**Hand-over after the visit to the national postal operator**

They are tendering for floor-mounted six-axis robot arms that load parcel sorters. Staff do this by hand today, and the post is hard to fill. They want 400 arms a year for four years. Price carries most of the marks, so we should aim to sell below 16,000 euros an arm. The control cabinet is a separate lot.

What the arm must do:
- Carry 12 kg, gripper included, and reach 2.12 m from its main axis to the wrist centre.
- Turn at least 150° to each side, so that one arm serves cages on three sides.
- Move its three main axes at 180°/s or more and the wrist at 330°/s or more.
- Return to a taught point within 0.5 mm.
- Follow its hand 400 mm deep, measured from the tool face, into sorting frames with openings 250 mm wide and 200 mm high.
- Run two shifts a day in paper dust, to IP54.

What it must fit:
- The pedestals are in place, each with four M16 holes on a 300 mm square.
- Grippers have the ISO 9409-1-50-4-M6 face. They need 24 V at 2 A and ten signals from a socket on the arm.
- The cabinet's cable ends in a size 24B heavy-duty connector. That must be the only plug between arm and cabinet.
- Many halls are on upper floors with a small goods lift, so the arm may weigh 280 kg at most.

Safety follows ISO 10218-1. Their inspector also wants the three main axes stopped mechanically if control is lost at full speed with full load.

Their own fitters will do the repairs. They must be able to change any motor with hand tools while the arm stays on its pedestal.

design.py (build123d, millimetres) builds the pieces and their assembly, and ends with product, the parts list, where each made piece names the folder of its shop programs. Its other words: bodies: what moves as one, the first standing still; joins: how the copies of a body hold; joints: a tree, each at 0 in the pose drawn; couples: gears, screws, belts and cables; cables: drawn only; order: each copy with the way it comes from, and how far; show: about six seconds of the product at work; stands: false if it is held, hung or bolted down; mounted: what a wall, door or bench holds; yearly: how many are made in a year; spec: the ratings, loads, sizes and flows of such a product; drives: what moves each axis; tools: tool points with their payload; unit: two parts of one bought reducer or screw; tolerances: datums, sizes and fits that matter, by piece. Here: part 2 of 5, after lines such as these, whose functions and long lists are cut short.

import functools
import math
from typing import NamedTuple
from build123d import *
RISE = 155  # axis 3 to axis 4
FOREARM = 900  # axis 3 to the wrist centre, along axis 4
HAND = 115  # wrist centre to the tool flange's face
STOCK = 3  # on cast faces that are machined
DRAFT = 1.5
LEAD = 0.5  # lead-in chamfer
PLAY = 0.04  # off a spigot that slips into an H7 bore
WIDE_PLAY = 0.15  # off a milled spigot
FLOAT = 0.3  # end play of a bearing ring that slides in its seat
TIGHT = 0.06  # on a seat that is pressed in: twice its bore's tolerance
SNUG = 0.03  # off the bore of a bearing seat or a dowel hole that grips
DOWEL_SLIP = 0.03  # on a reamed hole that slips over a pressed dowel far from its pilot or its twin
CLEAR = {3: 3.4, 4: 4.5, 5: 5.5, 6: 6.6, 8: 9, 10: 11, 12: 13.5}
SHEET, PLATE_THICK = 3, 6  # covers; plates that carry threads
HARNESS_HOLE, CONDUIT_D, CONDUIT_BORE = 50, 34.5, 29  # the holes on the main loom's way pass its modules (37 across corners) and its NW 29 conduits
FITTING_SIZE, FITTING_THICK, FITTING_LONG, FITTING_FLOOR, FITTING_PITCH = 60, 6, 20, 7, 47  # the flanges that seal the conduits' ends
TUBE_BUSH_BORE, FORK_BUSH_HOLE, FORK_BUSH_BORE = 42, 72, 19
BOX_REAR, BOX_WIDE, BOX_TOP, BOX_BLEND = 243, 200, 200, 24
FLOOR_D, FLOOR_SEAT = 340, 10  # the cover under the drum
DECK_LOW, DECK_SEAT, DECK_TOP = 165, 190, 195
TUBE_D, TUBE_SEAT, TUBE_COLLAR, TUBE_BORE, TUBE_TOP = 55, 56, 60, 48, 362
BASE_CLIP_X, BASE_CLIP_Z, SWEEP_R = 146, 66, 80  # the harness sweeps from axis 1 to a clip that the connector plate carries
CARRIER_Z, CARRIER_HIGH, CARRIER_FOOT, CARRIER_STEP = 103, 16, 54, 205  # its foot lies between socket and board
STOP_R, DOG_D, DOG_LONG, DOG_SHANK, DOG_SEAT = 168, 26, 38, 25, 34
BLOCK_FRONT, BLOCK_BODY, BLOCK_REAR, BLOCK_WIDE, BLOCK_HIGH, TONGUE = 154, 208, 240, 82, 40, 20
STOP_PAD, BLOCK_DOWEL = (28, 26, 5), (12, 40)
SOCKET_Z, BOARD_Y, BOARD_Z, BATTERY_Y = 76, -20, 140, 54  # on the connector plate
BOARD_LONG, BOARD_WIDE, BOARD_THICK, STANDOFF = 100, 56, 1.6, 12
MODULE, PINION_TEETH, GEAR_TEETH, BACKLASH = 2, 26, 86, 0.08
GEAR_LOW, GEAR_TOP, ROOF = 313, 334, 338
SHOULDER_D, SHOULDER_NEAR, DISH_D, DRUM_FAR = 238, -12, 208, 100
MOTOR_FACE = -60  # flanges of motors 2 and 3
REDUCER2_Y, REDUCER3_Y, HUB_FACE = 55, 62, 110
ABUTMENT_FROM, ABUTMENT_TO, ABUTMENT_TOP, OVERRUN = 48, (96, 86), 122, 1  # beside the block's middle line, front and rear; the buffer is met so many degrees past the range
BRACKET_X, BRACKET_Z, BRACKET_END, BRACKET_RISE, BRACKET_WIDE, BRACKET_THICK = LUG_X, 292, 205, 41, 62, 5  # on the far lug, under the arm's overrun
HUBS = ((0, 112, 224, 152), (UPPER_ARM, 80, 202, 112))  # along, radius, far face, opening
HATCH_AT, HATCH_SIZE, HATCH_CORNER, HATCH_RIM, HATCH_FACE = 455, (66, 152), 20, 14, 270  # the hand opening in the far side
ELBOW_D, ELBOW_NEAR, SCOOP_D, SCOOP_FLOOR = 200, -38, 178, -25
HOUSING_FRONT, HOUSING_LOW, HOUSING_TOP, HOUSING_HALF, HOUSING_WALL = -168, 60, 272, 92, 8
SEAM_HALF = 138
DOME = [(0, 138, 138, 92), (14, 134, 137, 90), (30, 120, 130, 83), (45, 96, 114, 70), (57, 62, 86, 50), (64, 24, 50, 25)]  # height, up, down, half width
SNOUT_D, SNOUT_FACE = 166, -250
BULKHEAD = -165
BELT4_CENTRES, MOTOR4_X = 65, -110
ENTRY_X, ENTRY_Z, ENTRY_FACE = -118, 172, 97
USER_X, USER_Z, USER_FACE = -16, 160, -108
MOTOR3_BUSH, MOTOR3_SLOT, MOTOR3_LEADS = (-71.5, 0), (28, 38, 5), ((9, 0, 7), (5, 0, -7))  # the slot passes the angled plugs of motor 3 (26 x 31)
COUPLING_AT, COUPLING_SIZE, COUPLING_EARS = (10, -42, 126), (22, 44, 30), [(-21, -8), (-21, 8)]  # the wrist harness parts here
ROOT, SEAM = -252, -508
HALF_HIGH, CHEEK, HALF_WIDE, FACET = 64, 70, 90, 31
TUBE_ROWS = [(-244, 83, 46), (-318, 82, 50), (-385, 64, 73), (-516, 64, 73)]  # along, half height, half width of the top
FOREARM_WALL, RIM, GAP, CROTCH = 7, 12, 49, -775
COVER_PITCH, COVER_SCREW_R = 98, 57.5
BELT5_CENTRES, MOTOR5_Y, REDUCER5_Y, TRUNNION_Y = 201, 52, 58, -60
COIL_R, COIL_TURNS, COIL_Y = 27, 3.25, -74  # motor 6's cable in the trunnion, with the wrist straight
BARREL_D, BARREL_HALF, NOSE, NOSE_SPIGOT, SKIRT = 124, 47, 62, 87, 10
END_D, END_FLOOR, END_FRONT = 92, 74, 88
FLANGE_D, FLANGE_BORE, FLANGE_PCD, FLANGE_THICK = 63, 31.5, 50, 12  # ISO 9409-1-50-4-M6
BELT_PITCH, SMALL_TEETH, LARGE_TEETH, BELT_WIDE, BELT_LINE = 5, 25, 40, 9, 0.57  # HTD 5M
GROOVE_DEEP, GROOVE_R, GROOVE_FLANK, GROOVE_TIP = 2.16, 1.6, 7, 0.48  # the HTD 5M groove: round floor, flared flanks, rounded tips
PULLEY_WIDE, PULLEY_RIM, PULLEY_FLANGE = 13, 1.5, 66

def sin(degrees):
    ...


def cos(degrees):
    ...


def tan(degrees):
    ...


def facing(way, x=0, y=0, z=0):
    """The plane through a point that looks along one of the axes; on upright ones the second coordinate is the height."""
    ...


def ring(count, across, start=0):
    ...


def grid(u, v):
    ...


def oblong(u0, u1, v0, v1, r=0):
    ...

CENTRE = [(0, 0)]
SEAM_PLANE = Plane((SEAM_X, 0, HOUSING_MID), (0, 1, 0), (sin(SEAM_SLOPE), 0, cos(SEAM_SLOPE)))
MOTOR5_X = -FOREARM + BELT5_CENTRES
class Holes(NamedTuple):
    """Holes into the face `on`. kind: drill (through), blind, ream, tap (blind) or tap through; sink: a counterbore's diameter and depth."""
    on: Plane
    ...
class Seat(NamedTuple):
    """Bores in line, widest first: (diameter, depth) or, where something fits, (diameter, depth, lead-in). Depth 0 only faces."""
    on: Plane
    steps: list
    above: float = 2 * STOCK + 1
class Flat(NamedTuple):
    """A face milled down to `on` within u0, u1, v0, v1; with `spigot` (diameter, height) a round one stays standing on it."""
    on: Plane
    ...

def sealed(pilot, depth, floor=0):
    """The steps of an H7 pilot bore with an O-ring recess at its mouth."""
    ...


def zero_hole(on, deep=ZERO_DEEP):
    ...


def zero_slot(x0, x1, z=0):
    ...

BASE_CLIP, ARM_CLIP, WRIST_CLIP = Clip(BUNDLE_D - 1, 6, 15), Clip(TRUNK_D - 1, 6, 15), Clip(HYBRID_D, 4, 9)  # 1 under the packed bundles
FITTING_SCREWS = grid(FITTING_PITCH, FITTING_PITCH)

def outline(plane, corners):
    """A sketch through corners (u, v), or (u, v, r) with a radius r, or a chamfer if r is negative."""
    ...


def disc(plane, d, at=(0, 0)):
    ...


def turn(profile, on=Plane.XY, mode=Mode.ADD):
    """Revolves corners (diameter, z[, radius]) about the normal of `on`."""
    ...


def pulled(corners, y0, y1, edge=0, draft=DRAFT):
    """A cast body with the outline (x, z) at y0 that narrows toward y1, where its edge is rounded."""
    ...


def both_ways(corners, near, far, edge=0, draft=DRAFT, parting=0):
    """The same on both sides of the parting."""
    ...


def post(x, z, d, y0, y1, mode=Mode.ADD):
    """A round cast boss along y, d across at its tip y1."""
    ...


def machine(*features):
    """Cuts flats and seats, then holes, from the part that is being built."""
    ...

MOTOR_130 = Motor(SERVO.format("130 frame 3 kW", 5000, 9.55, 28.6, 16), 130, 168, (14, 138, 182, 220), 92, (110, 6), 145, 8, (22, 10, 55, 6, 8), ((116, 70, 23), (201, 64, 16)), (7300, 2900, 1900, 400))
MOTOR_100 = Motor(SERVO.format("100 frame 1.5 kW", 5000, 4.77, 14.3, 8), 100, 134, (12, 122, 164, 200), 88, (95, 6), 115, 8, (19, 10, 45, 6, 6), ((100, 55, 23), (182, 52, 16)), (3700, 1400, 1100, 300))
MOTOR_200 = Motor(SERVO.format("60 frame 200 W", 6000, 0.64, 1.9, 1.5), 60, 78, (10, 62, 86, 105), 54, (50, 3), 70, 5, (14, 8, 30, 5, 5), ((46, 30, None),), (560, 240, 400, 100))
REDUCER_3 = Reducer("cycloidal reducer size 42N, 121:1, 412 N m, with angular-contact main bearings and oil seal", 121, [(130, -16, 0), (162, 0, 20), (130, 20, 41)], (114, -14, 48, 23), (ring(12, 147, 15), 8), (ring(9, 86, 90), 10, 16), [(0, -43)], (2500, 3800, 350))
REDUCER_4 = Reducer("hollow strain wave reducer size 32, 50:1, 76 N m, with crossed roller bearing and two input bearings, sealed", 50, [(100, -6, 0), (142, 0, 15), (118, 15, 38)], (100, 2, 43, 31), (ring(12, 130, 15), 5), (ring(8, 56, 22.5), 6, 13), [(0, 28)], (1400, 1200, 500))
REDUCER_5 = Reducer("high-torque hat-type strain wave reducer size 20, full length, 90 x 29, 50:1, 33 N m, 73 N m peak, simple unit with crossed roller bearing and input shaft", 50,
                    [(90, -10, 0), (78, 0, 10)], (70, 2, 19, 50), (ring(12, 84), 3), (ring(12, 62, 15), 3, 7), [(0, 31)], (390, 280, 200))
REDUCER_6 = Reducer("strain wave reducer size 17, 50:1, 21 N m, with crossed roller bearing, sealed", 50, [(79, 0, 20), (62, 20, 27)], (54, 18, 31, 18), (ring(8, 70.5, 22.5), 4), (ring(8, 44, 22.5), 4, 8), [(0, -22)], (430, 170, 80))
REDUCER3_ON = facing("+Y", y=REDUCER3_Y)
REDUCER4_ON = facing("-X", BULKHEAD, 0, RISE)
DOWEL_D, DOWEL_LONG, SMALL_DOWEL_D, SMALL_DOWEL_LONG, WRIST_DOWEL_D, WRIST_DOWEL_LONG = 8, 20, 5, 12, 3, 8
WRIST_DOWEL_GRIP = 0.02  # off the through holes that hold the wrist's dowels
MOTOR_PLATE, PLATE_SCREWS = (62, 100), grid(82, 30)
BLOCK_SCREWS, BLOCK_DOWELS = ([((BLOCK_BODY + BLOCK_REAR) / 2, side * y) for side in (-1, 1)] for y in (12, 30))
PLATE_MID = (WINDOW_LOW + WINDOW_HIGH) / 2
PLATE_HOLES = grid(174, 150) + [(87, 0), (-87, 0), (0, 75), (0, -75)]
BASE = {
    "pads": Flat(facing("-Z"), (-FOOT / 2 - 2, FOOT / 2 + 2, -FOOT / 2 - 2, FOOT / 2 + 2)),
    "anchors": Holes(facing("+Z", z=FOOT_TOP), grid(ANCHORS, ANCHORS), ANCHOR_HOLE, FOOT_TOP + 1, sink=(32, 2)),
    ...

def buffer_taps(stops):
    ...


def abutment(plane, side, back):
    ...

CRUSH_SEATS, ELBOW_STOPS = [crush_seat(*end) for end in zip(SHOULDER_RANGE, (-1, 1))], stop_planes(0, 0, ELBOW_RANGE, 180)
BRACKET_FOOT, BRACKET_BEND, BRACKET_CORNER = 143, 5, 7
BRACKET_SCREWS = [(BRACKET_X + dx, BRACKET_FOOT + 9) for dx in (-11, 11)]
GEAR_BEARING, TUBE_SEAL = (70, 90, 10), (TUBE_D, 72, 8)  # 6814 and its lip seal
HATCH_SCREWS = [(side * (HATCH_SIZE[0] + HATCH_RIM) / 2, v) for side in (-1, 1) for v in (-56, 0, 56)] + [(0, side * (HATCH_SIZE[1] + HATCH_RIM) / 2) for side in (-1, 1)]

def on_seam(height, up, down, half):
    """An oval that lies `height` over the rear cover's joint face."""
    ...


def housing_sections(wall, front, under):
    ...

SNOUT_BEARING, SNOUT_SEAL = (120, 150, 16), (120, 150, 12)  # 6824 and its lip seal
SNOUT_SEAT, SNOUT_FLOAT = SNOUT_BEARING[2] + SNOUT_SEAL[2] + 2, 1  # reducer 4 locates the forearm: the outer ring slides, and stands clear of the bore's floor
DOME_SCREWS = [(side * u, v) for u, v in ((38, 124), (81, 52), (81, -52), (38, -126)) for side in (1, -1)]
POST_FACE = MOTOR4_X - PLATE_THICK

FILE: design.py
HOUSING = {
    "reducer 3": Seat(facing("+Y", y=DRUM_FAR), [(ELBOW_D + 4, 0), (168, DRUM_FAR - REDUCER3_Y, LEAD), *sealed(REDUCER_3.case[0][0], 19, DRUM_FAR - REDUCER3_Y)]),
    "reducer 3 taps": Holes(REDUCER3_ON, REDUCER_3.bolts[0], 8, 17, "tap"),
    **buffer_taps(ELBOW_STOPS),
    "entry": Seat(facing("+Y", ENTRY_X, ENTRY_FACE, ENTRY_Z), [(90, 0), (HARNESS_HOLE, 19, LEAD)]),
    "entry taps": Holes(facing("+Y", ENTRY_X, ENTRY_FACE, ENTRY_Z), FITTING_SCREWS, 4, 7.5, "tap"),
    "motor 3": Seat(facing("-Y", y=MOTOR_FACE), [(152, 0), *sealed(MOTOR_100.pilot[0], 9)]),
    "motor 3 taps": Holes(facing("-Y", y=MOTOR_FACE), MOTOR_100.holes(), 8, 20, "tap"),
    "motor 3 slot": Flat(facing("-Y", MOTOR3_BUSH[0], SCOOP_FLOOR + 13, MOTOR3_BUSH[1]), (-MOTOR3_SLOT[0] / 2, MOTOR3_SLOT[0] / 2, -MOTOR3_SLOT[1] / 2, MOTOR3_SLOT[1] / 2), 16, MOTOR3_SLOT[2]),
    "user socket": Holes(facing("-Y", y=USER_FACE), [(USER_X, USER_Z)], 25, 28, "tap through", fine=1.5),
    "snout": Seat(facing("-X", SNOUT_FACE, 0, RISE), [(SNOUT_D + 50, 0), (SNOUT_BEARING[1] + PLAY, SNOUT_SEAT + SNOUT_FLOAT, 1), (145, BULKHEAD - SNOUT_FACE),
                                                      (REDUCER_4.case[0][0] - SNUG, BULKHEAD - SNOUT_FACE + 20, LEAD)]),  # bored in one holding; the reducer's pilot has no play
    "reducer 4 taps": Holes(REDUCER4_ON, REDUCER_4.bolts[0], 5, 11.5, "tap"),
    "posts": Flat(facing("+X", POST_FACE, 0, RISE + BELT4_CENTRES), (-52, 52, -26, 26), corner=10),
    "post taps": Holes(facing("+X", POST_FACE, 0, RISE + BELT4_CENTRES), PLATE_SCREWS, 5, 12, "tap"),
    "joint face": Flat(SEAM_PLANE, (-116, 100, -SEAM_HALF - 8, SEAM_HALF + 14), 30),
    "cover taps": Holes(SEAM_PLANE, DOME_SCREWS, 5, 9.5, "tap"),
    "top taps": Holes(facing("+Z", z=HOUSING_TOP + 4), [(x, y) for x in (-153, -92) for y in (-30, 30)], 6, 7, "tap"),
    "pad taps": Holes(facing("-Y", y=-72), [(-231, 95), (-208, 95)], 6, 10, "tap"),
    "block taps": Holes(facing("-Y", y=-100), [(-104, 120), (-72, 120)], 6, 8, "tap"),
    "socket pad tap": Holes(facing("-Y", y=USER_FACE), [(-37, 185)], 5, 8, "tap"),
    "plugs": Holes(facing("-Y", y=SCOOP_FLOOR - 4), [(0, -62), (62, 0)], 10, 12, "tap", fine=1, passage=76),
    "coupling taps": Holes(facing("+X", *COUPLING_AT), COUPLING_EARS, 4, 9, "tap"),
    "zero 3": zero_hole(facing("+X", ELBOW_D / 2 - 1.5, 88)),
    "zero 4": zero_slot(SNOUT_FACE - 10, -228, RISE),
}


@functools.cache
def housing_skin():
    with BuildPart() as body:
        loft([*housing_sections(0, HOUSING_FRONT - 2, 26), on_seam(STOCK, SEAM_HALF - 1, SEAM_HALF, HOUSING_HALF)], ruled=True)
        add(both_ways(oblong(HOUSING_FRONT - 1, 200, 0, 320), -120, 120, draft=2), mode=Mode.INTERSECT)
        add([both_ways(oblong(x0, x1, HOUSING_TOP - 22, HOUSING_TOP + 4.5, 3), -46, 46, 2) for x0, x1 in ((HOUSING_FRONT + 1, -139), (-106, -78))])  # pads for the user's load
        add(pulled([(-48, 121, 6), (26, 121, 6), (26, 160, 6), (-4, 199, 6), (-48, 199, 6)], 0, USER_FACE, 3))
        add([pulled(oblong(-124, -44, 107, 134, 6), 0, -100, 3), pulled(oblong(-83, -68, 120, 188, 6), 0, -99, 3)])
    with BuildPart() as skin:
        add(body.part)
        turn([(0, ELBOW_NEAR), (ELBOW_D - 2, ELBOW_NEAR, 5), (ELBOW_D + 1, 0), (ELBOW_D - 4, DRUM_FAR + STOCK), (0, DRUM_FAR + STOCK)], facing("+Y"))
        turn([(0, -SCOOP_FLOOR), (SCOOP_D, -SCOOP_FLOOR, 4), (SCOOP_D + 5, 120), (0, 120)], facing("-Y"), Mode.SUBTRACT)
        add(pulled(oblong(-55, 55, -55, 55, 10), SCOOP_FLOOR + 2, MOTOR_FACE - STOCK))  # motor 3 pad
        extrude(disc(facing("-X", HOUSING_FRONT + 8, 0, RISE), SNOUT_D), HOUSING_FRONT + 14 - SNOUT_FACE)
        add(both_ways([(-218, RISE + 70), (-202, RISE + 115, 20), (-166, RISE + 111), (-166, RISE + 70)], -9, 9, 3))  # lifting eye
        add(both_ways([(-219, 90), (-216, 39, 6), (-172, 39, 6), (-150, 70), (-150, 90)], -12, 12, 3))  # transport lug
        for x, z, d in ((-190, RISE + 96, 15), (-197, 58, 13)):
            add([pulled(oblong(x - d / 2, x + d / 2, z - d / 2, z + d / 2, d / 2 - 1), y, 0, draft=3) for y in (-14, 14)], mode=Mode.SUBTRACT)
        add(both_ways(oblong(SNOUT_FACE - 6, -196, 79, 114, 4), -72, 72, 2))
        add(pulled([(-200, 79.5), (-174, 79.5, 3), (-171, 62, 4), (-149, 62, 4), (-149, 101, 3), (-200, 101)], 0, -70, 2))  # this pad runs on into the body, and ends in a lug
        add(pulled(oblong(-118, -66, 73, 84, 3), 0, -78, 2))  # ledge over the drum
        add(pulled(oblong(SNOUT_FACE - 6, -232, RISE - 10, RISE + 10, 3), 0, -SNOUT_D / 2 - 5, draft=1.1))  # pad of the zero slot
        add(pulled([(-104, 66, 3), (-86, 66, 3), (-75, 23, 3), (-96, 21, 3)], 0, -52, 2, 1.1))  # pad on the drum's rim
        add([Rot(0, angle, 0) * pulled(oblong(-3.5, 3.5, -SCOOP_D / 2 - 4, -68), SCOOP_FLOOR + 2, SCOOP_FLOOR - high, draft=3) for angle, high in ((-45, 9), (0, 3), (45, 9))])  # ribs under motor 3
        add(both_ways(oblong(SNOUT_FACE - 5, 200, -150, 330), -130, 130, draft=DRAFT), mode=Mode.INTERSECT)
        add([abutment(*stop, back) for stop, back in zip(ELBOW_STOPS, ABUTMENT_TO)])
        add([pulled([(-144, 58), (-82, 36), (-74, 52), (-140, 76)], 0, 84), pulled([(-136, 62), (-80, 44), (-48, 86), (-136, 88)], 0, 72)])  # rib and web of the front abutment
        add(both_ways([(-108, 14, 3), (-94, 14), (-76, 66), (-114, 66)], -22, 80, 2))  # web from the drum's front to the body
        pad = FITTING_SIZE / 2 + 4
        add(pulled(oblong(ENTRY_X - pad, ENTRY_X + pad, ENTRY_Z - pad, ENTRY_Z + pad, 10), 0, ENTRY_FACE + STOCK))
        for x, z in HOUSING["plugs"].at:
            post(x, z, 18, SCOOP_FLOOR + 2, SCOOP_FLOOR - 4)
    return skin.part


@functools.cache
def housing_room():
    """The room of the axis 4 drive, round the grease room of axis 3"""
    lip = 15
    with BuildPart() as room:
        loft(housing_sections(HOUSING_WALL, BULKHEAD + 18, 16), ruled=True)
        loft([on_seam(height, SEAM_HALF - lip - 1, SEAM_HALF - lip - 6, HOUSING_HALF - lip) for height in (-24, 14)], ruled=True)
        way_in = [(-52, -32), (52, -32), (52, 27, 8), (34, 27), (28, 33), (-28, 33), (-34, 27), (-52, 27, 8)]
        extrude(outline(facing("+X", MOTOR4_X, 0, RISE + BELT4_CENTRES), way_in), 72)
        turn([(0, SCOOP_FLOOR + 8), (ELBOW_D - 17, SCOOP_FLOOR + 8, 5), (ELBOW_D - 18, 32, 5), (0, 32)], facing("+Y"))
        turn([(0, -100), (SCOOP_D + 20, -100), (SCOOP_D + 16, SCOOP_FLOOR + 7.5), (116, SCOOP_FLOOR + 7.5, 5), (116, 31.5, 5), (ELBOW_D - 8, 31.5, 5), (ELBOW_D - 8, 110), (0, 110)], facing("+Y"), Mode.SUBTRACT)
        for x, z in HOUSING["plugs"].at:
            post(x, z, 24, 34, SCOOP_FLOOR, Mode.SUBTRACT)
        post(-54, 143, 56, HOUSING_HALF, HOUSING_HALF - 15, Mode.SUBTRACT)  # backs the rear abutment
        extrude(outline(HOUSING["coupling taps"].on, oblong(-46, -14, -15, 15, 4)), 16, dir=(-1, 0, 0), mode=Mode.SUBTRACT)  # lug of the wrist socket
        for side in (-1, 1):  # posts of the motor plate
            y0, y1 = sorted((side * 35, side * 47))
            extrude(outline(facing("+X", BULKHEAD, 0, RISE + BELT4_CENTRES), oblong(y0, y1, -20, 20, 4)), POST_FACE + STOCK - BULKHEAD, mode=Mode.SUBTRACT)
        turn([(0, -22), (94, -22), (94, STOCK), (139, STOCK), (139, 58), (144, 60), (144, BULKHEAD - SNOUT_FACE + 20), (0, BULKHEAD - SNOUT_FACE + 20)], REDUCER4_ON)
    return room.part


@functools.cache
def elbow_room():
    """The grease room and the seat of reducer 3"""
    with BuildPart() as room:
        turn([(0, MOTOR_FACE - 25), (86, MOTOR_FACE - 25), (89, MOTOR_FACE - STOCK), (89, MOTOR_FACE + 8), (99, MOTOR_FACE + 8), (100, 40, 5), (123, 40, 4), (124, REDUCER3_Y + STOCK), (160, REDUCER3_Y + STOCK, 3), (162, DRUM_FAR + STOCK),
              (159, DRUM_FAR + 25), (0, DRUM_FAR + 25)], facing("+Y"))
    return room.part


def make_elbow_housing():
    with BuildPart() as housing:
        add(housing_skin())
        add([housing_room(), elbow_room()], mode=Mode.SUBTRACT)
        machine(*HOUSING.values())
    return housing.part


# ================================================================ elbow cover (on its joint face)
DOME_LEDGE = 9
DOME_CUTS = {
    "joint face": Flat(facing("-Z"), (-100, 100, -SEAM_HALF - 8, SEAM_HALF + 8)),
    "screws": Holes(facing("+Z", z=DOME_LEDGE), DOME_SCREWS, CLEAR[5], DOME_LEDGE + 1, sink=(10, 1)),
}


def dome_section(height, up, down, half):
    return SEAM_PLANE.to_local_coords(on_seam(height, up, down, half))


def scallops(wide, floor):
    """The recesses of the cover's screws, open toward its edge."""
    with BuildPart() as recesses:
        for u, v in DOME_SCREWS:
            outward = (math.copysign(1, u), 0, 0) if abs(u) > abs(v) else (0, math.copysign(1, v), 0)
            extrude(outline(Plane((u, v, floor), outward, (0, 0, 1)), oblong(-wide / 2, 40, -wide / 2, wide / 2, wide / 2 - 0.5)), 65, taper=-DRAFT)
    return recesses.solids()


@functools.cache
def dome_skin():
    with BuildPart() as skin:
        loft([dome_section(-STOCK, DOME[0][1] + 0.5, DOME[0][2], DOME[0][3] + 0.3), *[dome_section(*row) for row in DOME[1:]]])
        add(scallops(12, DOME_LEDGE), mode=Mode.SUBTRACT)
    return skin.part


@functools.cache
def dome_room():
    """The cover's hollow, between its screw bosses"""
    with BuildPart() as room:
        loft([dome_section(*row) for row in [(-STOCK - 1, 133, 133, 87), (13, 129, 132, 85), (28, 115, 125, 78), (42, 92, 109, 66), (53, 59, 82, 47), (59, 22, 46, 23)]])
        add(scallops(19, -STOCK - 2), mode=Mode.SUBTRACT)
    return room.part


def make_elbow_cover():
    with BuildPart() as cover:
        add(dome_skin())
        add(dome_room(), mode=Mode.SUBTRACT)
        machine(*DOME_CUTS.values())
    return cover.part


# ================================================================ forearm tube (origin on axis 4, over axis 3)
ROOT_SCREWS, ROOT_DOWEL, ROOT_BORE, ROOT_FLANGE = ring(8, 100, 22.5), [(0, 50)], 80, 14
SEAM_PCD, SEAM_SPIGOT, SEAM_FLANGE = 130, (112, 6), 14
SEAM_SCREWS = [hole for angle in (-38, -15, 15, 38) for hole in ring(2, SEAM_PCD, angle)]
SEAM_DOWEL = ring(1, SEAM_PCD, 26)
TOP_PAD = HALF_HIGH + 10
TUBE = {
    "root": Seat(facing("+X", ROOT), [(190, 0), (ROOT_BORE, ROOT_FLANGE + 6, LEAD)], 9),
    "root back": Seat(facing("-X", ROOT - ROOT_FLANGE), [(116, 0)], STOCK + 1),
    "root bolts": Holes(facing("+X", ROOT), ROOT_SCREWS, CLEAR[6], ROOT_FLANGE + 1),
    "root dowel": Holes(facing("+X", ROOT), ROOT_DOWEL, SMALL_DOWEL_D, ROOT_FLANGE + 1, "ream"),
    "seam": Flat(facing("-X", SEAM), (-100, 100, -75, 85), 9),
    "seam bore": Seat(facing("-X", SEAM), [(SEAM_SPIGOT[0], 26, LEAD)]),
    "seam taps": Holes(facing("-X", SEAM), SEAM_SCREWS, 6, 13, "tap"),
    "seam dowel": Holes(facing("-X", SEAM), [(-u, v) for u, v in SEAM_DOWEL], SMALL_DOWEL_D, SMALL_DOWEL_LONG / 2 + 1, "ream"),
    "side taps": Holes(facing("-Y", y=-HALF_WIDE), [(-425, -15), (-425, 15)], 5, 8, "tap"),
    "zero 4": zero_slot(-276, ROOT + 10),
}


def tube_section(along, high, top, wall=0):
    side = [(top - wall * 0.7, high - wall, 5), (HALF_WIDE - wall, FACET - wall * 0.2, 10)]
    half = side + [(u, -v, r) for u, v, r in side[::-1]]
    crown = high - wall + top * tan(1.2)
    return outline(facing("+X", along), [(0, crown), *half, (0, -crown), *[(-u, v, r) for u, v, r in half[::-1]]])


@functools.cache
def tube_skin():
    with BuildPart() as skin:
        loft([tube_section(*row) for row in TUBE_ROWS], ruled=True)
        turn([(0, ROOT + 10), (160, ROOT + 10), (160, ROOT - 8, 10), (192, -302), (240, -330), (240, SEAM - 20), (0, SEAM - 20)], facing("+X"), Mode.INTERSECT)
        add(both_ways(oblong(SEAM - 9, -360, 55, TOP_PAD - 4), -32, 32, 2))
        add(both_ways([(-329, -70), (-329, -116, 6), (-260, -116, 6), (-260, -70)], -8, 8, 3))  # transport lug
        add([pulled(oblong(-307, -280, -110, -86, 11), y, 0, draft=3) for y in (-10, 10)], mode=Mode.SUBTRACT)
        add(pulled(oblong(-272, ROOT + 8, -10, 10, 3), 0, -SNOUT_D / 2 - 5, draft=1.1))  # pad of the zero slot
        add(both_ways(oblong(SEAM - 5, ROOT + 5, -140, 120), -100, 100), mode=Mode.INTERSECT)
    return skin.part


@functools.cache
def tube_room():
    """The hollow, between the two flanges"""
    back = ROOT - ROOT_FLANGE
    with BuildPart() as room:
        loft([tube_section(*row, FOREARM_WALL) for row in TUBE_ROWS], ruled=True)
        turn([(0, back - STOCK), (108, back - STOCK), (114, back), (149, back, 4), (178, -304), (226, -332), (226, SEAM + 22), (0, SEAM + 22)], facing("+X"), Mode.INTERSECT)
        turn([(0, ROOT + 20), (ROOT_BORE - 6, ROOT + 20), (ROOT_BORE - 6, back - 10), (SEAM_SPIGOT[0] - 6, SEAM + 50), (SEAM_SPIGOT[0] - 6, SEAM - 20), (0, SEAM - 20)], facing("+X"))
        add(pulled(oblong(-435, -415, -25, 25, 8), -HALF_WIDE, 15 - HALF_WIDE), mode=Mode.SUBTRACT)
    return room.part


def make_forearm_tube():
    with BuildPart() as tube:
        add(tube_skin())
        add(tube_room(), mode=Mode.SUBTRACT)
        machine(*TUBE.values())
    return tube.part


# ================================================================ forearm fork and its covers
COVER_REAR = SEAM - 8
COVER_SCREWS = [(COVER_REAR - k * COVER_PITCH, side * COVER_SCREW_R) for k in range(5) for side in (1, -1)] + [(COVER_REAR, 0), (-FOREARM - COVER_SCREW_R, 0)]
TRUNNION_BEARING, TRUNNION_SEAL = (70, 90, 10), (80, 90, 5)  # 6814 and its lip seal
TRUNNION_SPIGOT, TRUNNION_FLANGE, TRUNNION_SCREWS = 82, (100, 4), ring(6, 91)
PULLEY_BEARING, PILOT_BEARING = (25, 37, 7), (10, 19, 5)  # 6805 and 6800 carry the input of reducer 5 and the belt's pull
JACK_X, JACK_SCREWS = MOTOR5_X - 45, (-22, 22)
CLIP_AT, CLIP_Y = (-832, COIL_R - WRIST_CLIP.aside), COIL_Y + WRIST_CLIP.high
SIDE = (-FOREARM - 70, SEAM + 12, -70, 70)
FORK = {
    "rear": Flat(facing("+X", SEAM), (-80, 80, -74, 74), 13, spigot=(SEAM_SPIGOT[0] - WIDE_PLAY, SEAM_SPIGOT[1])),
    "rear bolts": Holes(facing("+X", SEAM), SEAM_SCREWS, CLEAR[6], SEAM_FLANGE + 1),
    "rear dowel": Holes(facing("+X", SEAM), SEAM_DOWEL, SMALL_DOWEL_D, SMALL_DOWEL_LONG / 2 + 1, "ream"),
    "top taps": Holes(facing("+Z", z=TOP_PAD), [(-550, -22), (-550, 22)], 6, 9, "tap"),
    "near face": Flat(facing("-Y", y=-CHEEK), SIDE),
    "near bolt face": Flat(facing("-Y", y=-42), (SEAM - SEAM_FLANGE - 24, SEAM - SEAM_FLANGE, -51, 51), 32, 5),
    "near taps": Holes(facing("-Y", y=-CHEEK), COVER_SCREWS, 4, 8.5, "tap"),
    "trunnion": Seat(facing("-Y", -FOREARM, TRUNNION_Y), [(TRUNNION_FLANGE[0] + 2, 0), (TRUNNION_SPIGOT, 3 - GAP - TRUNNION_Y, LEAD)]),
    "trunnion taps": Holes(facing("-Y", -FOREARM, TRUNNION_Y), TRUNNION_SCREWS, 4, 1 - GAP - TRUNNION_Y, "tap through"),
    "clip tap": Holes(facing("-Y", y=CLIP_Y - 1), [CLIP_AT], 4, 10.5, "tap", (18, 1)),
    "zero 5": zero_hole(facing("-Z", -FOREARM, -55, -HALF_HIGH - 0.3)),
    "far face": Flat(facing("+Y", y=CHEEK), (-SIDE[1], -SIDE[0], *SIDE[2:])),
    "far bolt face": Flat(facing("+Y", y=42), (SEAM_FLANGE - SEAM, SEAM_FLANGE - SEAM + 24, -51, 51), 32, 5),
    "far taps": Holes(facing("+Y", y=CHEEK), [(-x, z) for x, z in COVER_SCREWS], 4, 8.5, "tap"),
    "reducer 5": Seat(facing("+Y", -FOREARM, REDUCER5_Y), [(100, 0), (REDUCER_5.case[1][0], 12, LEAD)]),
    "reducer 5 taps": Holes(facing("+Y", -FOREARM, REDUCER5_Y), REDUCER_5.bolts[0], 3, 10, "tap through"),
    "ledges": Flat(facing("+Y", MOTOR5_X, MOTOR5_Y), (-42, 64, -51.5, 51.5), corner=5),
    "ledge taps": Holes(facing("+Y", MOTOR5_X, MOTOR5_Y), [(v, u) for u, v in PLATE_SCREWS], 5, 13, "tap through"),
    "jack taps": Holes(facing("+Y", JACK_X, MOTOR5_Y), [(0, z) for z in JACK_SCREWS], 4, 13, "tap through"),
}


def stadium(half, rear):
    """The side outline: round about axis 5 in front, square at the rear."""
    return [(rear, -half, 3), (rear, half, 3), (-FOREARM - half, half, half - 0.5), (-FOREARM - half, -half, half - 0.5)]


@functools.cache
def fork_skin():
    with BuildPart() as skin:
        add(both_ways(stadium(HALF_HIGH + CHEEK * tan(1.2), SEAM + 10.5), -CHEEK - STOCK, CHEEK + STOCK, draft=1.2))
        add([both_ways(oblong(x, x + 42, HALF_HIGH - 3, HALF_HIGH + 4.5, 2), -24, 24) for x in (-738, -672)])  # label pads
        add(both_ways([(-566, 60), (-564, TOP_PAD + 0.5, 3), (-538, TOP_PAD + 0.5, 3), (-532, TOP_PAD - 4, 3), (SEAM + 4, TOP_PAD - 4), (SEAM + 4, 60)], -32, 32, 2))
    return skin.part


@functools.cache
def fork_room():
    """The gap between the cheeks; the motor bay and the cheeks' pockets"""
    wall, inner = SEAM - SEAM_FLANGE - 2, HALF_HIGH - RIM
    with BuildPart() as room:
        extrude(outline(facing("+X", CROTCH - 8 + 16), oblong(-57, 57, FOREARM_WALL - HALF_HIGH, HALF_HIGH - FOREARM_WALL, 6)), wall - CROTCH - 8)
        for side in (-1, 1):
            extrude(outline(facing("-Y", y=side * 56), [(x, z, max(r, 6)) for x, z, r in stadium(inner, wall)]), 24, dir=(0, side, 0))
        for y0, y1, d in ((TRUNNION_Y - STOCK, -50, 106), (50, REDUCER5_Y + STOCK, 97)):  # bosses of trunnion and reducer
            extrude(disc(facing("-Y", -FOREARM, y1), d), y1 - y0, mode=Mode.SUBTRACT)
        post(*CLIP_AT, 14, -54, CLIP_Y - 1, Mode.SUBTRACT)
        extrude(outline(facing("-Y", y=MOTOR5_Y + STOCK), oblong(CROTCH + 2, MOTOR5_X + 32, -60, 60)), 15, mode=Mode.SUBTRACT)  # wall of the motor plate
        extrude(outline(facing("-Y", y=MOTOR5_Y + 6), oblong(MOTOR5_X - 39, MOTOR5_X + 42, -33.5, 33.5, 5)), 24)
        extrude(disc(facing("+X", wall - 4), FORK_BUSH_HOLE), 42)
        turn([(0, -78), (76, -78), (76, 0), (72, 0), (72, 78), (0, 78)], facing("+Y", -FOREARM))
        extrude(outline(facing("+Z"), [(CROTCH, -GAP, 10), (CROTCH, GAP, 10), (-FOREARM - 80, GAP), (-FOREARM - 80, -GAP)]), 76, both=True)
    return room.part


def make_forearm_fork():
    with BuildPart() as fork:
        add(fork_skin())
        add(fork_room(), mode=Mode.SUBTRACT)
        machine(*FORK.values())
    return fork.part


COVER_HIGH, COVER_LIP = HALF_WIDE - CHEEK, 3
COVER = {
    "joint face": Flat(facing("-Z"), SIDE),
    "screws": Holes(facing("+Z", z=COVER_HIGH), COVER_SCREWS, CLEAR[4], COVER_HIGH + 1, sink=(8, COVER_HIGH - COVER_LIP)),
}


@functools.cache
def cover_skin():
    with BuildPart() as skin:
        rows = ((-2, HALF_HIGH + 0.1, 0.4), (COVER_LIP, HALF_HIGH - 0.1, 0.6), (COVER_HIGH - 1.2, FACET + 2.3, 1.2), (COVER_HIGH, FACET - 2, 2.4))
        loft([outline(facing("+Z", z=z), stadium(half, SEAM - back)) for z, half, back in rows], ruled=True)
    return skin.part


@functools.cache
def cover_room():
    """The cover's hollow"""
    with BuildPart() as room:
        rows = ((-3, HALF_HIGH - RIM + 0.3, 15), (4.5, HALF_HIGH - RIM, 15.3), (COVER_HIGH - 4, FACET - 1, 16))
        loft([outline(facing("+Z", z=z), stadium(half, SEAM - back)) for z, half, back in rows], ruled=True)
    return room.part


def make_side_cover():
    with BuildPart() as cover:
        add(cover_skin())
        add(cover_room(), mode=Mode.SUBTRACT)
        machine(*COVER.values())
    return cover.part


# ================================================================ wrist body (origin at the wrist centre)
END_SCREWS, WEB_FACE, WEB = ring(4, 78), REDUCER5_Y - REDUCER_5.output[2], 4
BEARING_DEEP = TRUNNION_SEAL[2] + 0.5 + TRUNNION_BEARING[2]

BODY = {
    "far side": Seat(facing("+Y", y=BARREL_HALF), [(BARREL_D + 8, 0), (REDUCER_5.output[0], BARREL_HALF - WEB_FACE, LEAD)]),
    "pilot bearing": Seat(facing("+Y", y=WEB_FACE), [(PILOT_BEARING[1], 4 + FLOAT, 0.3), (PILOT_BEARING[1] - 3, 4.8)]),
    "reducer bolts": Holes(facing("+Y", y=WEB_FACE), REDUCER_5.taps[0], CLEAR[3], 8),
    "dowel": Holes(facing("+Y", y=WEB_FACE), REDUCER_5.dowel, WRIST_DOWEL_D - WRIST_DOWEL_GRIP, 8, "ream"),
    "near side": Seat(facing("-Y", y=-BARREL_HALF), [(BARREL_D + 8, 0), (TRUNNION_BEARING[1] - SNUG, BEARING_DEEP, LEAD), (TRUNNION_BEARING[1] - 6, BEARING_DEEP + 7)]),
    "washer seats": Holes(facing("-Y", y=WEB_FACE - WEB - 2), REDUCER_5.taps[0], CLEAR[3], 3, sink=(7.5, 2)),
    "zero 5": zero_hole(facing("-Z", 0, -38, 0.7 - BARREL_D / 2)),
    "nose": Flat(facing("-X", SKIRT - NOSE), (-56, 56, -56, 56), SKIRT + 8, spigot=(NOSE_SPIGOT - WIDE_PLAY, SKIRT)),
    "nose taps": Holes(facing("-X", -NOSE), END_SCREWS, 5, 11.5, "tap"),
}


@functools.cache
def body_skin():
    side = BARREL_HALF + 2
    with BuildPart() as skin:
        turn([(0, -side), (BARREL_D - 2, -side, 7), (BARREL_D, 0), (BARREL_D - 2, side, 7), (0, side)], facing("+Y"))
        extrude(disc(facing("-X"), END_D - 1), NOSE + 8)
        add(both_ways(oblong(-NOSE - 4, 80, -80, 80), -60, 60), mode=Mode.INTERSECT)
    return skin.part


@functools.cache
def body_room():
    """The room of motor 6"""
    with BuildPart() as room:
        extrude(outline(facing("-X", -10), oblong(-32.5, 32.5, -32.5, 32.5)), NOSE + 5)
        extrude(disc(facing("-X"), 81), NOSE + 20, mode=Mode.INTERSECT)
        turn([(0, -33), (BARREL_D - 12, -33, 5), (BARREL_D - 12, 33, 5), (0, 33)], facing("+Y"), Mode.ADD)
        extrude(outline(facing("-X", -38), oblong(-40, 40, 32.4, 50)), 30, mode=Mode.SUBTRACT)
        extrude(outline(facing("-X", -38), oblong(-40, 40, -50, -32.4)), 30, mode=Mode.SUBTRACT)
        for z0, z1 in ((33, 60), (-60, -33)):  # shoulders of the bearing, above and below the motor
            extrude(outline(facing("-Y", y=BEARING_DEEP + 6 - BARREL_HALF), oblong(-26, 26, z0, z1)), 10, mode=Mode.SUBTRACT)
        post(0, 0, 34, 36, 32, Mode.SUBTRACT)  # boss of the pilot bearing
        cored = TRUNNION_BEARING[1] - 10
        turn([(0, 0), (cored, 0), (cored, BARREL_HALF + 2), (cored - 2, BARREL_HALF + 20), (0, BARREL_HALF + 20)], facing("-Y"))
    return room.part


def make_wrist_body():
    with BuildPart() as body:
        add(body_skin())
        add(body_room(), mode=Mode.SUBTRACT)
        machine(*BODY.values())
    return body.part


# ================================================================ turned pieces: corners (diameter, z[, -chamfer]), outside upward, then inside downward
C = -LEAD
K5 = 0.01  # on a bearing's ground journal
CABLE_TUBE = [(TUBE_COLLAR, DECK_LOW - 6, C), (TUBE_COLLAR, DECK_LOW), (TUBE_SEAT + TIGHT, DECK_LOW), (TUBE_SEAT + TIGHT, DECK_SEAT - 2), (TUBE_D, DECK_SEAT), (TUBE_D, TUBE_TOP - 2), (TUBE_D - 1.4, TUBE_TOP),
              (TUBE_BORE, TUBE_TOP, -1), (TUBE_BORE, DECK_LOW - 6, -1.5)]
SLEEVE_D, GEAR_BORE, GEAR_SCREWS = 104, 60, ring(6, 88)
GEAR_BLANK = [(MODULE * (GEAR_TEETH + 2), GEAR_LOW), (MODULE * (GEAR_TEETH + 2), GEAR_TOP), (75, GEAR_TOP), (75, ROOF), (GEAR_BEARING[0] + K5, ROOF), (GEAR_BEARING[0] + K5, ROOF + GEAR_BEARING[2], -1),
              (GEAR_BORE, ROOF + GEAR_BEARING[2], C), (GEAR_BORE, GEAR_LOW + 3), (SLEEVE_D, GEAR_LOW + 3), (SLEEVE_D, GEAR_LOW, C)]
GEAR_HOLES = Holes(facing("+Z", z=GEAR_TOP), GEAR_SCREWS, CLEAR[6], GEAR_TOP - GEAR_LOW, sink=(11, 7))
PINION_LONG, PINION_HUB = 46, 22
PINION_BLANK = [(38, 0, C), (38, PINION_HUB), (MODULE * (PINION_TEETH + 2), PINION_HUB), (MODULE * (PINION_TEETH + 2), PINION_LONG), (MOTOR_130.shaft[0], PINION_LONG, C), (MOTOR_130.shaft[0], 0, C)]
DOG_FIT = DOG_SHANK + 0.04
DOG = [(DOG_FIT, -DOG_SEAT, -1), (DOG_FIT, 0), (DOG_D, 0), (DOG_D, DOG_LONG, -2), (0, DOG_LONG), (0, -DOG_SEAT)]
SHAFT_REAR, SHAFT_WEB, GUARD_D, GUARD_COLLAR = -BULKHEAD + REDUCER_4.output[2], 14, 30, (36, 3)
# The snout bearing centres the shaft before its screws are tightened: the recess clears the reducer's output, and the dowel only clocks it, in a radial slot.
SHAFT_RECESS, DOWEL_SLOT = REDUCER_4.output[0] + 0.4, 7
SHAFT_COLLAR = -SNOUT_FACE - SNOUT_SEAT
AXIS4_SHAFT = [(127, SHAFT_REAR - 3, C), (127, SHAFT_COLLAR), (SNOUT_BEARING[0] + K5, SHAFT_COLLAR), (SNOUT_BEARING[0] + K5, -ROOT, -1), (ROOT_BORE - PLAY, -ROOT), (ROOT_BORE - PLAY, 5 - ROOT, C), (72, 5 - ROOT, C),
               (72, SHAFT_REAR + SHAFT_WEB), (GUARD_D, SHAFT_REAR + SHAFT_WEB, C), (GUARD_D, SHAFT_REAR + GUARD_COLLAR[1], C), (GUARD_COLLAR[0] + 1, SHAFT_REAR + GUARD_COLLAR[1]),
               (GUARD_COLLAR[0] + 1, SHAFT_REAR), (SHAFT_RECESS, SHAFT_REAR), (SHAFT_RECESS, SHAFT_REAR - 3, C)]
SHAFT_HOLES = {
    "bolts": Holes(facing("+Z", z=SHAFT_REAR + SHAFT_WEB), REDUCER_4.taps[0], CLEAR[6], SHAFT_WEB + 1),
    "dowel slot": Flat(facing("-Z", *REDUCER_4.dowel[0], SHAFT_REAR + SMALL_DOWEL_LONG / 2 + 1), (-(SMALL_DOWEL_D + PLAY) / 2, (SMALL_DOWEL_D + PLAY) / 2, -DOWEL_SLOT / 2, DOWEL_SLOT / 2), 8, 2.2),
    "taps": Holes(facing("+Z", z=-ROOT), ROOT_SCREWS, 6, 13, "tap"),
    "dowel": Holes(facing("+Z", z=-ROOT), ROOT_DOWEL, SMALL_DOWEL_D - SNUG, SMALL_DOWEL_LONG / 2, "ream"),
}
GUARD_LONG, GUARD_BORE = 100, 27
GUARD_TUBE = [(GUARD_D + TIGHT, 0, C), (GUARD_D + TIGHT, SHAFT_WEB - GUARD_COLLAR[1]), (GUARD_COLLAR[0], SHAFT_WEB - GUARD_COLLAR[1]), (GUARD_COLLAR[0], SHAFT_WEB - 0.2), (GUARD_D, SHAFT_WEB - 0.2),
              (GUARD_D, GUARD_LONG, -0.3), (GUARD_BORE, GUARD_LONG, C), (GUARD_BORE, 0, C)]  # its collar is shut in between shaft and reducer
JOURNAL_D, JOURNAL_END = TRUNNION_BEARING[0] - K5, TRUNNION_Y + BARREL_HALF - BEARING_DEEP  # reducer 5 locates the wrist, so the bearing slides on it
SEAL_LAND, SPIGOT_END, COIL_ROOM = JOURNAL_END + TRUNNION_BEARING[2] + FLOAT, TRUNNION_Y + GAP, 74
TRUNNION = [(JOURNAL_D, JOURNAL_END, C), (JOURNAL_D, SEAL_LAND), (TRUNNION_SEAL[0], SEAL_LAND, -1), (TRUNNION_SEAL[0], SPIGOT_END), (TRUNNION_SPIGOT - PLAY, SPIGOT_END, C), (TRUNNION_SPIGOT - PLAY, 0),
            (TRUNNION_FLANGE[0], 0), (*TRUNNION_FLANGE, C), (COIL_ROOM, TRUNNION_FLANGE[1], -1.5), (COIL_ROOM, SEAL_LAND + 3), (64, SEAL_LAND + 3, -1), (64, JOURNAL_END, C)]
TRUNNION_HOLES = Holes(facing("+Z", z=TRUNNION_FLANGE[1]), TRUNNION_SCREWS, CLEAR[4], TRUNNION_FLANGE[1] + 0.5)
CAP_THICK, CAP_SEAT = 2.5, PULLEY_BEARING[2] + 0.5
BEARING_CAP = [(96, -2, C), (96, CAP_THICK, C), (45, CAP_THICK), (45, CAP_SEAT + 1, C), (PULLEY_BEARING[1] - 3, CAP_SEAT + 1), (PULLEY_BEARING[1] - 3, CAP_SEAT), (PULLEY_BEARING[1], CAP_SEAT),
               (PULLEY_BEARING[1], 0, C), (REDUCER_5.case[0][0], 0), (REDUCER_5.case[0][0], -2, C)]  # its boss reaches into the pulley
CAP_HOLES = Holes(facing("+Z", z=CAP_THICK), REDUCER_5.bolts[0], CLEAR[3], CAP_THICK + 0.5)


def hand_zero(across, z):
    """The zero holes of axis 6 lie underneath, between the screws"""
    out = Vector(sin(15), -cos(15), 0)
    return zero_hole(Plane(out * across / 2 + Vector(0, 0, z), (0, 0, 1), out), 4)


SKIRT_END = NOSE - SKIRT + 0.2
WRIST_END = [(END_D, SKIRT_END), (END_D, END_FRONT, -1.5), (REDUCER_6.case[0][0], END_FRONT, C), (REDUCER_6.case[0][0], END_FLOOR), (MOTOR_200.pilot[0], END_FLOOR), (MOTOR_200.pilot[0], NOSE, C),
             (NOSE_SPIGOT, NOSE), (NOSE_SPIGOT, SKIRT_END, C)]
END_HOLES = {
    "screws": Holes(facing("+Z", z=END_FRONT), END_SCREWS, CLEAR[5], END_FRONT - NOSE + 0.5, sink=(9, END_FRONT - NOSE - 6)),
    "reducer taps": Holes(facing("+Z", z=END_FLOOR), REDUCER_6.bolts[0], 4, END_FLOOR - NOSE + 0.5, "tap through"),
    "motor taps": Holes(facing("+Z", z=END_FLOOR), MOTOR_200.holes(), 5, END_FLOOR - NOSE + 0.5, "tap through"),
}
FLANGE_REAR = HAND - FLANGE_THICK
TOOL_FLANGE = [(FLANGE_D, FLANGE_REAR, C), (FLANGE_D, HAND, -1), (FLANGE_BORE, HAND, C), (FLANGE_BORE, HAND - 6), (0, HAND - 6), (0, FLANGE_REAR + 2), (REDUCER_6.output[0], FLANGE_REAR + 2), (REDUCER_6.output[0], FLANGE_REAR, C)]
FLANGE_HOLES = {
    "screws": Holes(facing("+Z", z=HAND), REDUCER_6.taps[0], CLEAR[4], FLANGE_THICK - 1.5, sink=(7.5, 4.5)),
    "taps": Holes(facing("+Z", z=HAND), ring(4, FLANGE_PCD, 45), 6, FLANGE_THICK + 0.5, "tap through"),
    "dowel": Holes(facing("+Z", z=HAND), [(0, FLANGE_PCD / 2)], 6, FLANGE_THICK + 0.5, "ream"),
    "reducer dowel": Holes(facing("+Z", z=HAND), REDUCER_6.dowel, WRIST_DOWEL_D - WRIST_DOWEL_GRIP, FLANGE_THICK - 1, "ream"),
}
END_ZERO, FLANGE_ZERO = hand_zero(END_D, (NOSE + END_FLOOR) / 2), hand_zero(FLANGE_D, HAND - FLANGE_THICK / 2)


def pulley_d(teeth):
    return round(teeth * BELT_PITCH / math.pi - 2 * BELT_LINE, 2)


SMALL_D, LARGE_D, PULLEY_HUB, PULLEY_AT = pulley_d(SMALL_TEETH), pulley_d(LARGE_TEETH), 9, 10
TEETH_WIDE = PULLEY_WIDE - PULLEY_RIM
MOTOR_PULLEY = [(28, 0, C), (28, PULLEY_HUB), (SMALL_D, PULLEY_HUB), (SMALL_D, PULLEY_HUB + TEETH_WIDE), (45, PULLEY_HUB + TEETH_WIDE), (45, PULLEY_HUB + PULLEY_WIDE), (MOTOR_200.shaft[0], PULLEY_HUB + PULLEY_WIDE, C), (MOTOR_200.shaft[0], 0, C)]
SET_SCREW = Holes(facing("+X", 14, 0, PULLEY_HUB / 2), CENTRE, 4, 7, "tap through")
AXIS4_PULLEY = [(36 - PLAY, -3, C), (36 - PLAY, 0), (LARGE_D, 0), (LARGE_D, TEETH_WIDE), (PULLEY_FLANGE, TEETH_WIDE), (PULLEY_FLANGE, PULLEY_WIDE), (GUARD_D + 2.5, PULLEY_WIDE, C), (GUARD_D + 2.5, -3)]
AXIS4_PULLEY_HOLES = Holes(facing("+Z", z=PULLEY_WIDE), ring(4, 46, 45), CLEAR[3], PULLEY_WIDE + 0.5)
CUP_D, CUP_DEEP, CUP_SEAT, CUP_WEB, CUP_RECESS = 48, 6, 7.5, 10.5, 26
AXIS5_PULLEY = [(PULLEY_FLANGE, 0), (PULLEY_FLANGE, PULLEY_RIM), (LARGE_D, PULLEY_RIM), (LARGE_D, PULLEY_WIDE), (CUP_RECESS, PULLEY_WIDE), (CUP_RECESS, CUP_WEB), (0, CUP_WEB),
                (0, CUP_SEAT), (PULLEY_BEARING[0] + PLAY, CUP_SEAT), (PULLEY_BEARING[0] + PLAY, CUP_DEEP, -0.3), (CUP_D, CUP_DEEP), (CUP_D, 0, C)]
AXIS5_PULLEY_HOLES = Holes(facing("+Z", z=CUP_WEB), ring(4, 17, 45), CLEAR[3], CUP_WEB - CUP_SEAT + 0.5)


def key_top(motor):
    """How far a keyway reaches from the axis (DIN 6885)."""
    d, _, _, key, _ = motor.shaft
    return d / 2 + key / 2 - 0.2


def keyway(motor, z0, z1):
    key = motor.shaft[3]
    extrude(outline(facing("+Z", z=z0), oblong(0, key_top(motor), -key / 2, key / 2)), z1 - z0, mode=Mode.SUBTRACT)


def tooth_gaps(teeth, z0, z1):
    """Cuts 20 degree involute teeth, one of them on +x."""
    pitch_r = MODULE * teeth / 2
    base_r, root_r, tip_r = pitch_r * cos(20), pitch_r - 1.25 * MODULE, pitch_r + MODULE + 0.3
    involute = lambda r: math.degrees(math.sqrt(max(r * r / base_r ** 2 - 1, 0)) - math.acos(min(base_r / r, 1)))
    half_gap = lambda r: 90 / teeth + math.degrees(BACKLASH / 2 / pitch_r) + involute(r) - involute(pitch_r)
    start = max(base_r, root_r)
    radii = [start + (tip_r - start) * k / 4 for k in range(5)]
    with BuildSketch(facing("+Z", z=z0)) as gaps:
        with BuildSketch(mode=Mode.PRIVATE) as gap:
            with BuildLine():
                flanks = [[(r * cos(half_gap(r)), side * r * sin(half_gap(r))) for r in radii] for side in (1, -1)]
                foot = [(root_r * cos(half_gap(start)), side * root_r * sin(half_gap(start))) for side in (1, -1)]
                for flank in flanks:
                    Spline(flank)
                Line(flanks[0][-1], flanks[1][-1])
                Polyline([flanks[0][0], *foot, flanks[1][0]] if start > root_r else foot)
            make_face()
        with PolarLocations(0, teeth, 180 / teeth):
            add(gap.sketch)
    extrude(gaps.sketch, z1 - z0, dir=(0, 0, 1), mode=Mode.SUBTRACT)


def groove_side(teeth, inset=0):
    """Half of the groove on +x, `inset` off the metal: the middle of its floor, the flank's ends and the end of the tip's arc; then the centres of floor and tip."""
    rim = pulley_d(teeth) / 2
    floor, along, across = Vector(rim - GROOVE_DEEP + GROOVE_R, 0), Vector(cos(GROOVE_FLANK), sin(GROOVE_FLANK)), Vector(-sin(GROOVE_FLANK), cos(GROOVE_FLANK))
    beside = floor + across * (GROOVE_R + GROOVE_TIP)
    tip = beside + along * (math.sqrt((rim - GROOVE_TIP) ** 2 - beside.dot(across) ** 2) - beside.dot(along))
    low, high = GROOVE_R - inset, GROOVE_TIP + inset
    return [floor - Vector(low, 0), floor + across * low, tip - across * high, tip + tip.normalized() * high], floor, tip


def belt_grooves(teeth, z0):
    (bottom, *side), _, _ = groove_side(teeth)
    with BuildSketch(facing("+Z", z=z0)) as grooves:
        with BuildSketch(mode=Mode.PRIVATE) as groove:
            with BuildLine():
                with BuildLine() as half:
                    RadiusArc(bottom, side[0], GROOVE_R)
                    Line(side[0], side[1])
                    RadiusArc(side[1], side[2], -GROOVE_TIP)
                    Polyline(side[2], side[2] + Vector(1, 0), (side[2].X + 1, 0))
                mirror(half.line, Plane.XZ)
            make_face()
        with PolarLocations(0, teeth):
            add(groove.sketch)
    extrude(grooves.sketch, TEETH_WIDE, dir=(0, 0, 1), mode=Mode.SUBTRACT)


def turned(profile, *holes):
    with BuildPart() as piece:
        turn(profile)
        machine(*holes)
    return piece.part


def make_cable_tube():
    return turned(CABLE_TUBE)


def make_centre_gear():
    with BuildPart() as gear:
        turn(GEAR_BLANK)
        machine(GEAR_HOLES)
        tooth_gaps(GEAR_TEETH, GEAR_LOW, GEAR_TOP)
    return gear.part


def make_pinion():
    with BuildPart() as pinion:
        turn(PINION_BLANK)
        keyway(MOTOR_130, 0, PINION_LONG)
        tooth_gaps(PINION_TEETH, PINION_HUB, PINION_LONG)
    return pinion.part


def make_stop_dog():
    return turned(DOG)


def make_axis4_shaft():
    return turned(AXIS4_SHAFT, *SHAFT_HOLES.values())


def make_guard_tube():
    return turned(GUARD_TUBE)


def make_trunnion():
    return turned(TRUNNION, TRUNNION_HOLES)


def make_bearing_cap():
    return turned(BEARING_CAP, CAP_HOLES)


def make_wrist_end():
    return turned(WRIST_END, *END_HOLES.values(), END_ZERO)


def make_tool_flange():
    return turned(TOOL_FLANGE, *FLANGE_HOLES.values(), FLANGE_ZERO)


def make_motor_pulley():
    with BuildPart() as pulley:
        turn(MOTOR_PULLEY)
        belt_grooves(SMALL_TEETH, PULLEY_HUB)
        keyway(MOTOR_200, 0, PULLEY_HUB + PULLEY_WIDE)
        machine(SET_SCREW)
    return pulley.part


def make_axis4_pulley():
    with BuildPart() as pulley:
        turn(AXIS4_PULLEY)
        belt_grooves(LARGE_TEETH, 0)
        machine(AXIS4_PULLEY_HOLES)
    return pulley.part


def make_axis5_pulley():
    with BuildPart() as pulley:
        turn(AXIS5_PULLEY)
        belt_grooves(LARGE_TEETH, PULLEY_RIM)
        machine(AXIS5_PULLEY_HOLES)
    return pulley.part


# ================================================================ milled blocks
BLOCK_HOLES = {
    "screws": Holes(facing("+Z", z=BLOCK_HIGH), BLOCK_SCREWS, CLEAR[12], BLOCK_HIGH + 1),
    "dowels": Holes(facing("-Z"), BLOCK_DOWELS, BLOCK_DOWEL[0] + DOWEL_SLIP, BLOCK_DOWEL[1] / 2 + 1, "ream"),
}
BLOCK_SIDE = [(BLOCK_FRONT, TONGUE / 2, 1), (BLOCK_BODY, TONGUE / 2, 6.5), (BLOCK_BODY, BLOCK_WIDE / 2, 6), (BLOCK_REAR, BLOCK_WIDE / 2, 6)]
BLOCK_OUTLINE = [(x, -y, r) for x, y, r in BLOCK_SIDE] + BLOCK_SIDE[::-1]

JACK_SIZE, JACK_LONG = 10, 56
JACK_HOLES = Holes(facing("+Z", z=JACK_SIZE), [(0, v) for v in JACK_SCREWS], CLEAR[4], JACK_SIZE + 1)
JACK_TAP = Holes(facing("+X", JACK_SIZE / 2, 0, JACK_SIZE / 2), CENTRE, 4, JACK_SIZE + 1, "tap through")


def make_stop_block():
    with BuildPart() as block:
        extrude(outline(Plane.XY, BLOCK_OUTLINE), BLOCK_HIGH)
        machine(*BLOCK_HOLES.values())
    return block.part


def make_jack_block():
    with BuildPart() as block:
        Box(JACK_SIZE, JACK_LONG, JACK_SIZE, align=(Align.CENTER, Align.CENTER, Align.MIN))
        machine(JACK_HOLES, JACK_TAP)
    return block.part


# ================================================================ sheet pieces, flat on z = 0
def at_plate(y, z):
    return y, z - PLATE_MID


BOARD_HOLES = grid(BOARD_LONG - 8, BOARD_WIDE - 8)
SOCKET_SCREWS, SOCKET_CUT = grid(130, 32), (112, 35)  # size 24B bulkhead housing
BATTERY_THREAD, BATTERY_LONG = 24, 54
WEEP_AT, WEEP_D = (60, 60), 5  # in the floor cover
PLATE_FACE = facing("+Z", z=PLATE_THICK)
CARRIER_Y, CARRIER_SCREWS = BASE_CLIP.high, [(y, CARRIER_Z) for y in (36, 47)]
CONNECTOR_HOLES = {
    "socket": Holes(PLATE_FACE, [at_plate(u, SOCKET_Z + v) for u, v in SOCKET_SCREWS], 4, PLATE_THICK + 1, "tap through"),
    "battery": Holes(PLATE_FACE, [at_plate(BATTERY_Y, BOARD_Z)], BATTERY_THREAD, PLATE_THICK + 1, "tap through", fine=1.5),
    "standoffs": Holes(PLATE_FACE, [at_plate(BOARD_Y + u, BOARD_Z + v) for u, v in BOARD_HOLES], 4.2, PLATE_THICK + 1),
    "earth": Holes(PLATE_FACE, [at_plate(side * 62, 104) for side in (-1, 1)], 5, PLATE_THICK + 1, "tap through"),
    "carrier": Holes(PLATE_FACE, [at_plate(*hole) for hole in CARRIER_SCREWS], 5, PLATE_THICK + 1, "tap through"),
}
MOTOR_TAPS = Holes(PLATE_FACE, MOTOR_200.holes(), 5, PLATE_THICK + 1, "tap through")
COVER_TAPS = Holes(PLATE_FACE, FITTING_SCREWS, 4, PLATE_THICK + 1, "tap through")
BRACKET_FACE = facing("+Y", 0, BRACKET_END, BRACKET_RISE)
BRACKET_EYE, BRACKET_TAPS = Holes(BRACKET_FACE, CENTRE, HARNESS_HOLE, BRACKET_THICK + 0.5), Holes(BRACKET_FACE, FITTING_SCREWS, 4, BRACKET_THICK + 0.5, "tap through")
CARRIER_HOLES = {
    "screws": Holes(facing("-X", BOX_REAR - BRACKET_THICK), [(-y, z) for y, z in CARRIER_SCREWS], CLEAR[5], BRACKET_THICK + 0.5),
    "clip tap": Holes(facing("-Y", y=CARRIER_Y), [(BASE_CLIP_X, BASE_CLIP_Z + BASE_CLIP.aside)], 6, BRACKET_THICK + 0.5, "tap through"),
}


def connector_flat():
    with BuildSketch() as flat:
        RectangleRounded(BOX_WIDE - 8, 166, 8)
        with Locations(PLATE_HOLES):
            Circle(CLEAR[5] / 2, mode=Mode.SUBTRACT)
        with Locations(at_plate(0, SOCKET_Z)):
            RectangleRounded(*SOCKET_CUT, 2, mode=Mode.SUBTRACT)
    return flat.sketch


def hub_cover_flat(opening):
    with BuildSketch() as flat:
        Circle(opening / 2 + 15)
        Circle(HARNESS_HOLE / 2, mode=Mode.SUBTRACT)
        with PolarLocations(opening / 2 + 8, 6):
            Circle(CLEAR[5] / 2, mode=Mode.SUBTRACT)
    return flat.sketch


def hatch_cover_flat():
    with BuildSketch() as flat:
        RectangleRounded(*[size + 2 * HATCH_RIM - 1 for size in HATCH_SIZE], HATCH_CORNER + HATCH_RIM)
        with Locations(HATCH_SCREWS):
            Circle(CLEAR[5] / 2, mode=Mode.SUBTRACT)
    return flat.sketch


def carrier_side(rear):
    """The outline (x, z) of the clip carrier's arm, back to `rear`."""
    front, low, top = BASE_CLIP_X - 10, BASE_CLIP_Z + BASE_CLIP.aside - 9, CARRIER_Z + CARRIER_HIGH / 2
    return [(front, low, 4), (CARRIER_STEP - 30, low, 10), (CARRIER_STEP, top - CARRIER_HIGH, 10), (rear, top - CARRIER_HIGH), (rear, top), (front, top, 10)]


def floor_cover_flat():
    with BuildSketch() as flat:
        Circle(FLOOR_D / 2 - 0.5)
        with Locations(WEEP_AT):
            Circle(WEEP_D / 2, mode=Mode.SUBTRACT)
        with Locations(BASE["floor taps"].at):
            Circle(CLEAR[5] / 2, mode=Mode.SUBTRACT)
    return flat.sketch


def motor_plate_flat():
    with BuildSketch() as flat:
        Rectangle(*MOTOR_PLATE)
        chamfer(flat.vertices(), 4)
        Circle(MOTOR_200.pilot[0] / 2 + 0.1, mode=Mode.SUBTRACT)
        with Locations([(v, u) for u, v in PLATE_SCREWS]):
            SlotCenterToCenter(5, CLEAR[5], mode=Mode.SUBTRACT)
    return flat.sketch


def plate(flat, thick, *holes):
    with BuildPart() as piece:
        extrude(flat, thick)
        machine(*holes)
    return piece.part


def make_connector_plate():
    return plate(connector_flat(), PLATE_THICK, *CONNECTOR_HOLES.values())


def make_floor_cover():
    return plate(floor_cover_flat(), SHEET)


def make_shoulder_cover():
    return plate(hub_cover_flat(HUBS[0][3]), PLATE_THICK, COVER_TAPS)


def make_hub_cover():
    return plate(hub_cover_flat(HUBS[1][3]), PLATE_THICK, COVER_TAPS)


def make_hatch_cover():
    return plate(hatch_cover_flat(), SHEET)


def make_motor_plate():
    return plate(motor_plate_flat(), PLATE_THICK, MOTOR_TAPS)


def make_harness_bracket():
    end, thick, high = BRACKET_END, BRACKET_THICK, BRACKET_RISE + BRACKET_WIDE / 2
    with BuildPart() as bracket:
        side = [(BRACKET_FOOT, 0), (end, 0, BRACKET_BEND + thick), (end, high), (end - thick, high), (end - thick, thick, BRACKET_BEND), (BRACKET_FOOT, thick)]
        extrude(outline(facing("+X"), side), BRACKET_WIDE / 2, both=True)
        fillet(bracket.edges().filter_by(Axis.Y).group_by(Axis.Z)[-1], BRACKET_CORNER)
        machine(Holes(facing("+Z", z=thick), [(x - BRACKET_X, y) for x, y in BRACKET_SCREWS], CLEAR[6], thick + 1), BRACKET_EYE, BRACKET_TAPS)
    return bracket.part


def make_clip_carrier():
    rear, thick = BOX_REAR, BRACKET_THICK
    with BuildPart() as carrier:
        plan = [(0, CARRIER_Y), (rear, CARRIER_Y, BRACKET_BEND + thick), (rear, CARRIER_FOOT), (rear - thick, CARRIER_FOOT), (rear - thick, CARRIER_Y + thick, BRACKET_BEND), (0, CARRIER_Y + thick)]
        extrude(outline(Plane.XY, plan), BOX_TOP)
        extrude(outline(facing("-Y"), carrier_side(rear + 1)), BOX_WIDE, dir=(0, 1, 0), mode=Mode.INTERSECT)
        machine(*CARRIER_HOLES.values())
    return carrier.part


# ================================================================ encoder board
ENCODER_PORTS = [(u, v) for v in (17, 3) for u in (-26, 0, 26)]  # axes 1 to 6
TRUNK_PORT, BATTERY_PORT = (10, -18), (-33, -14)
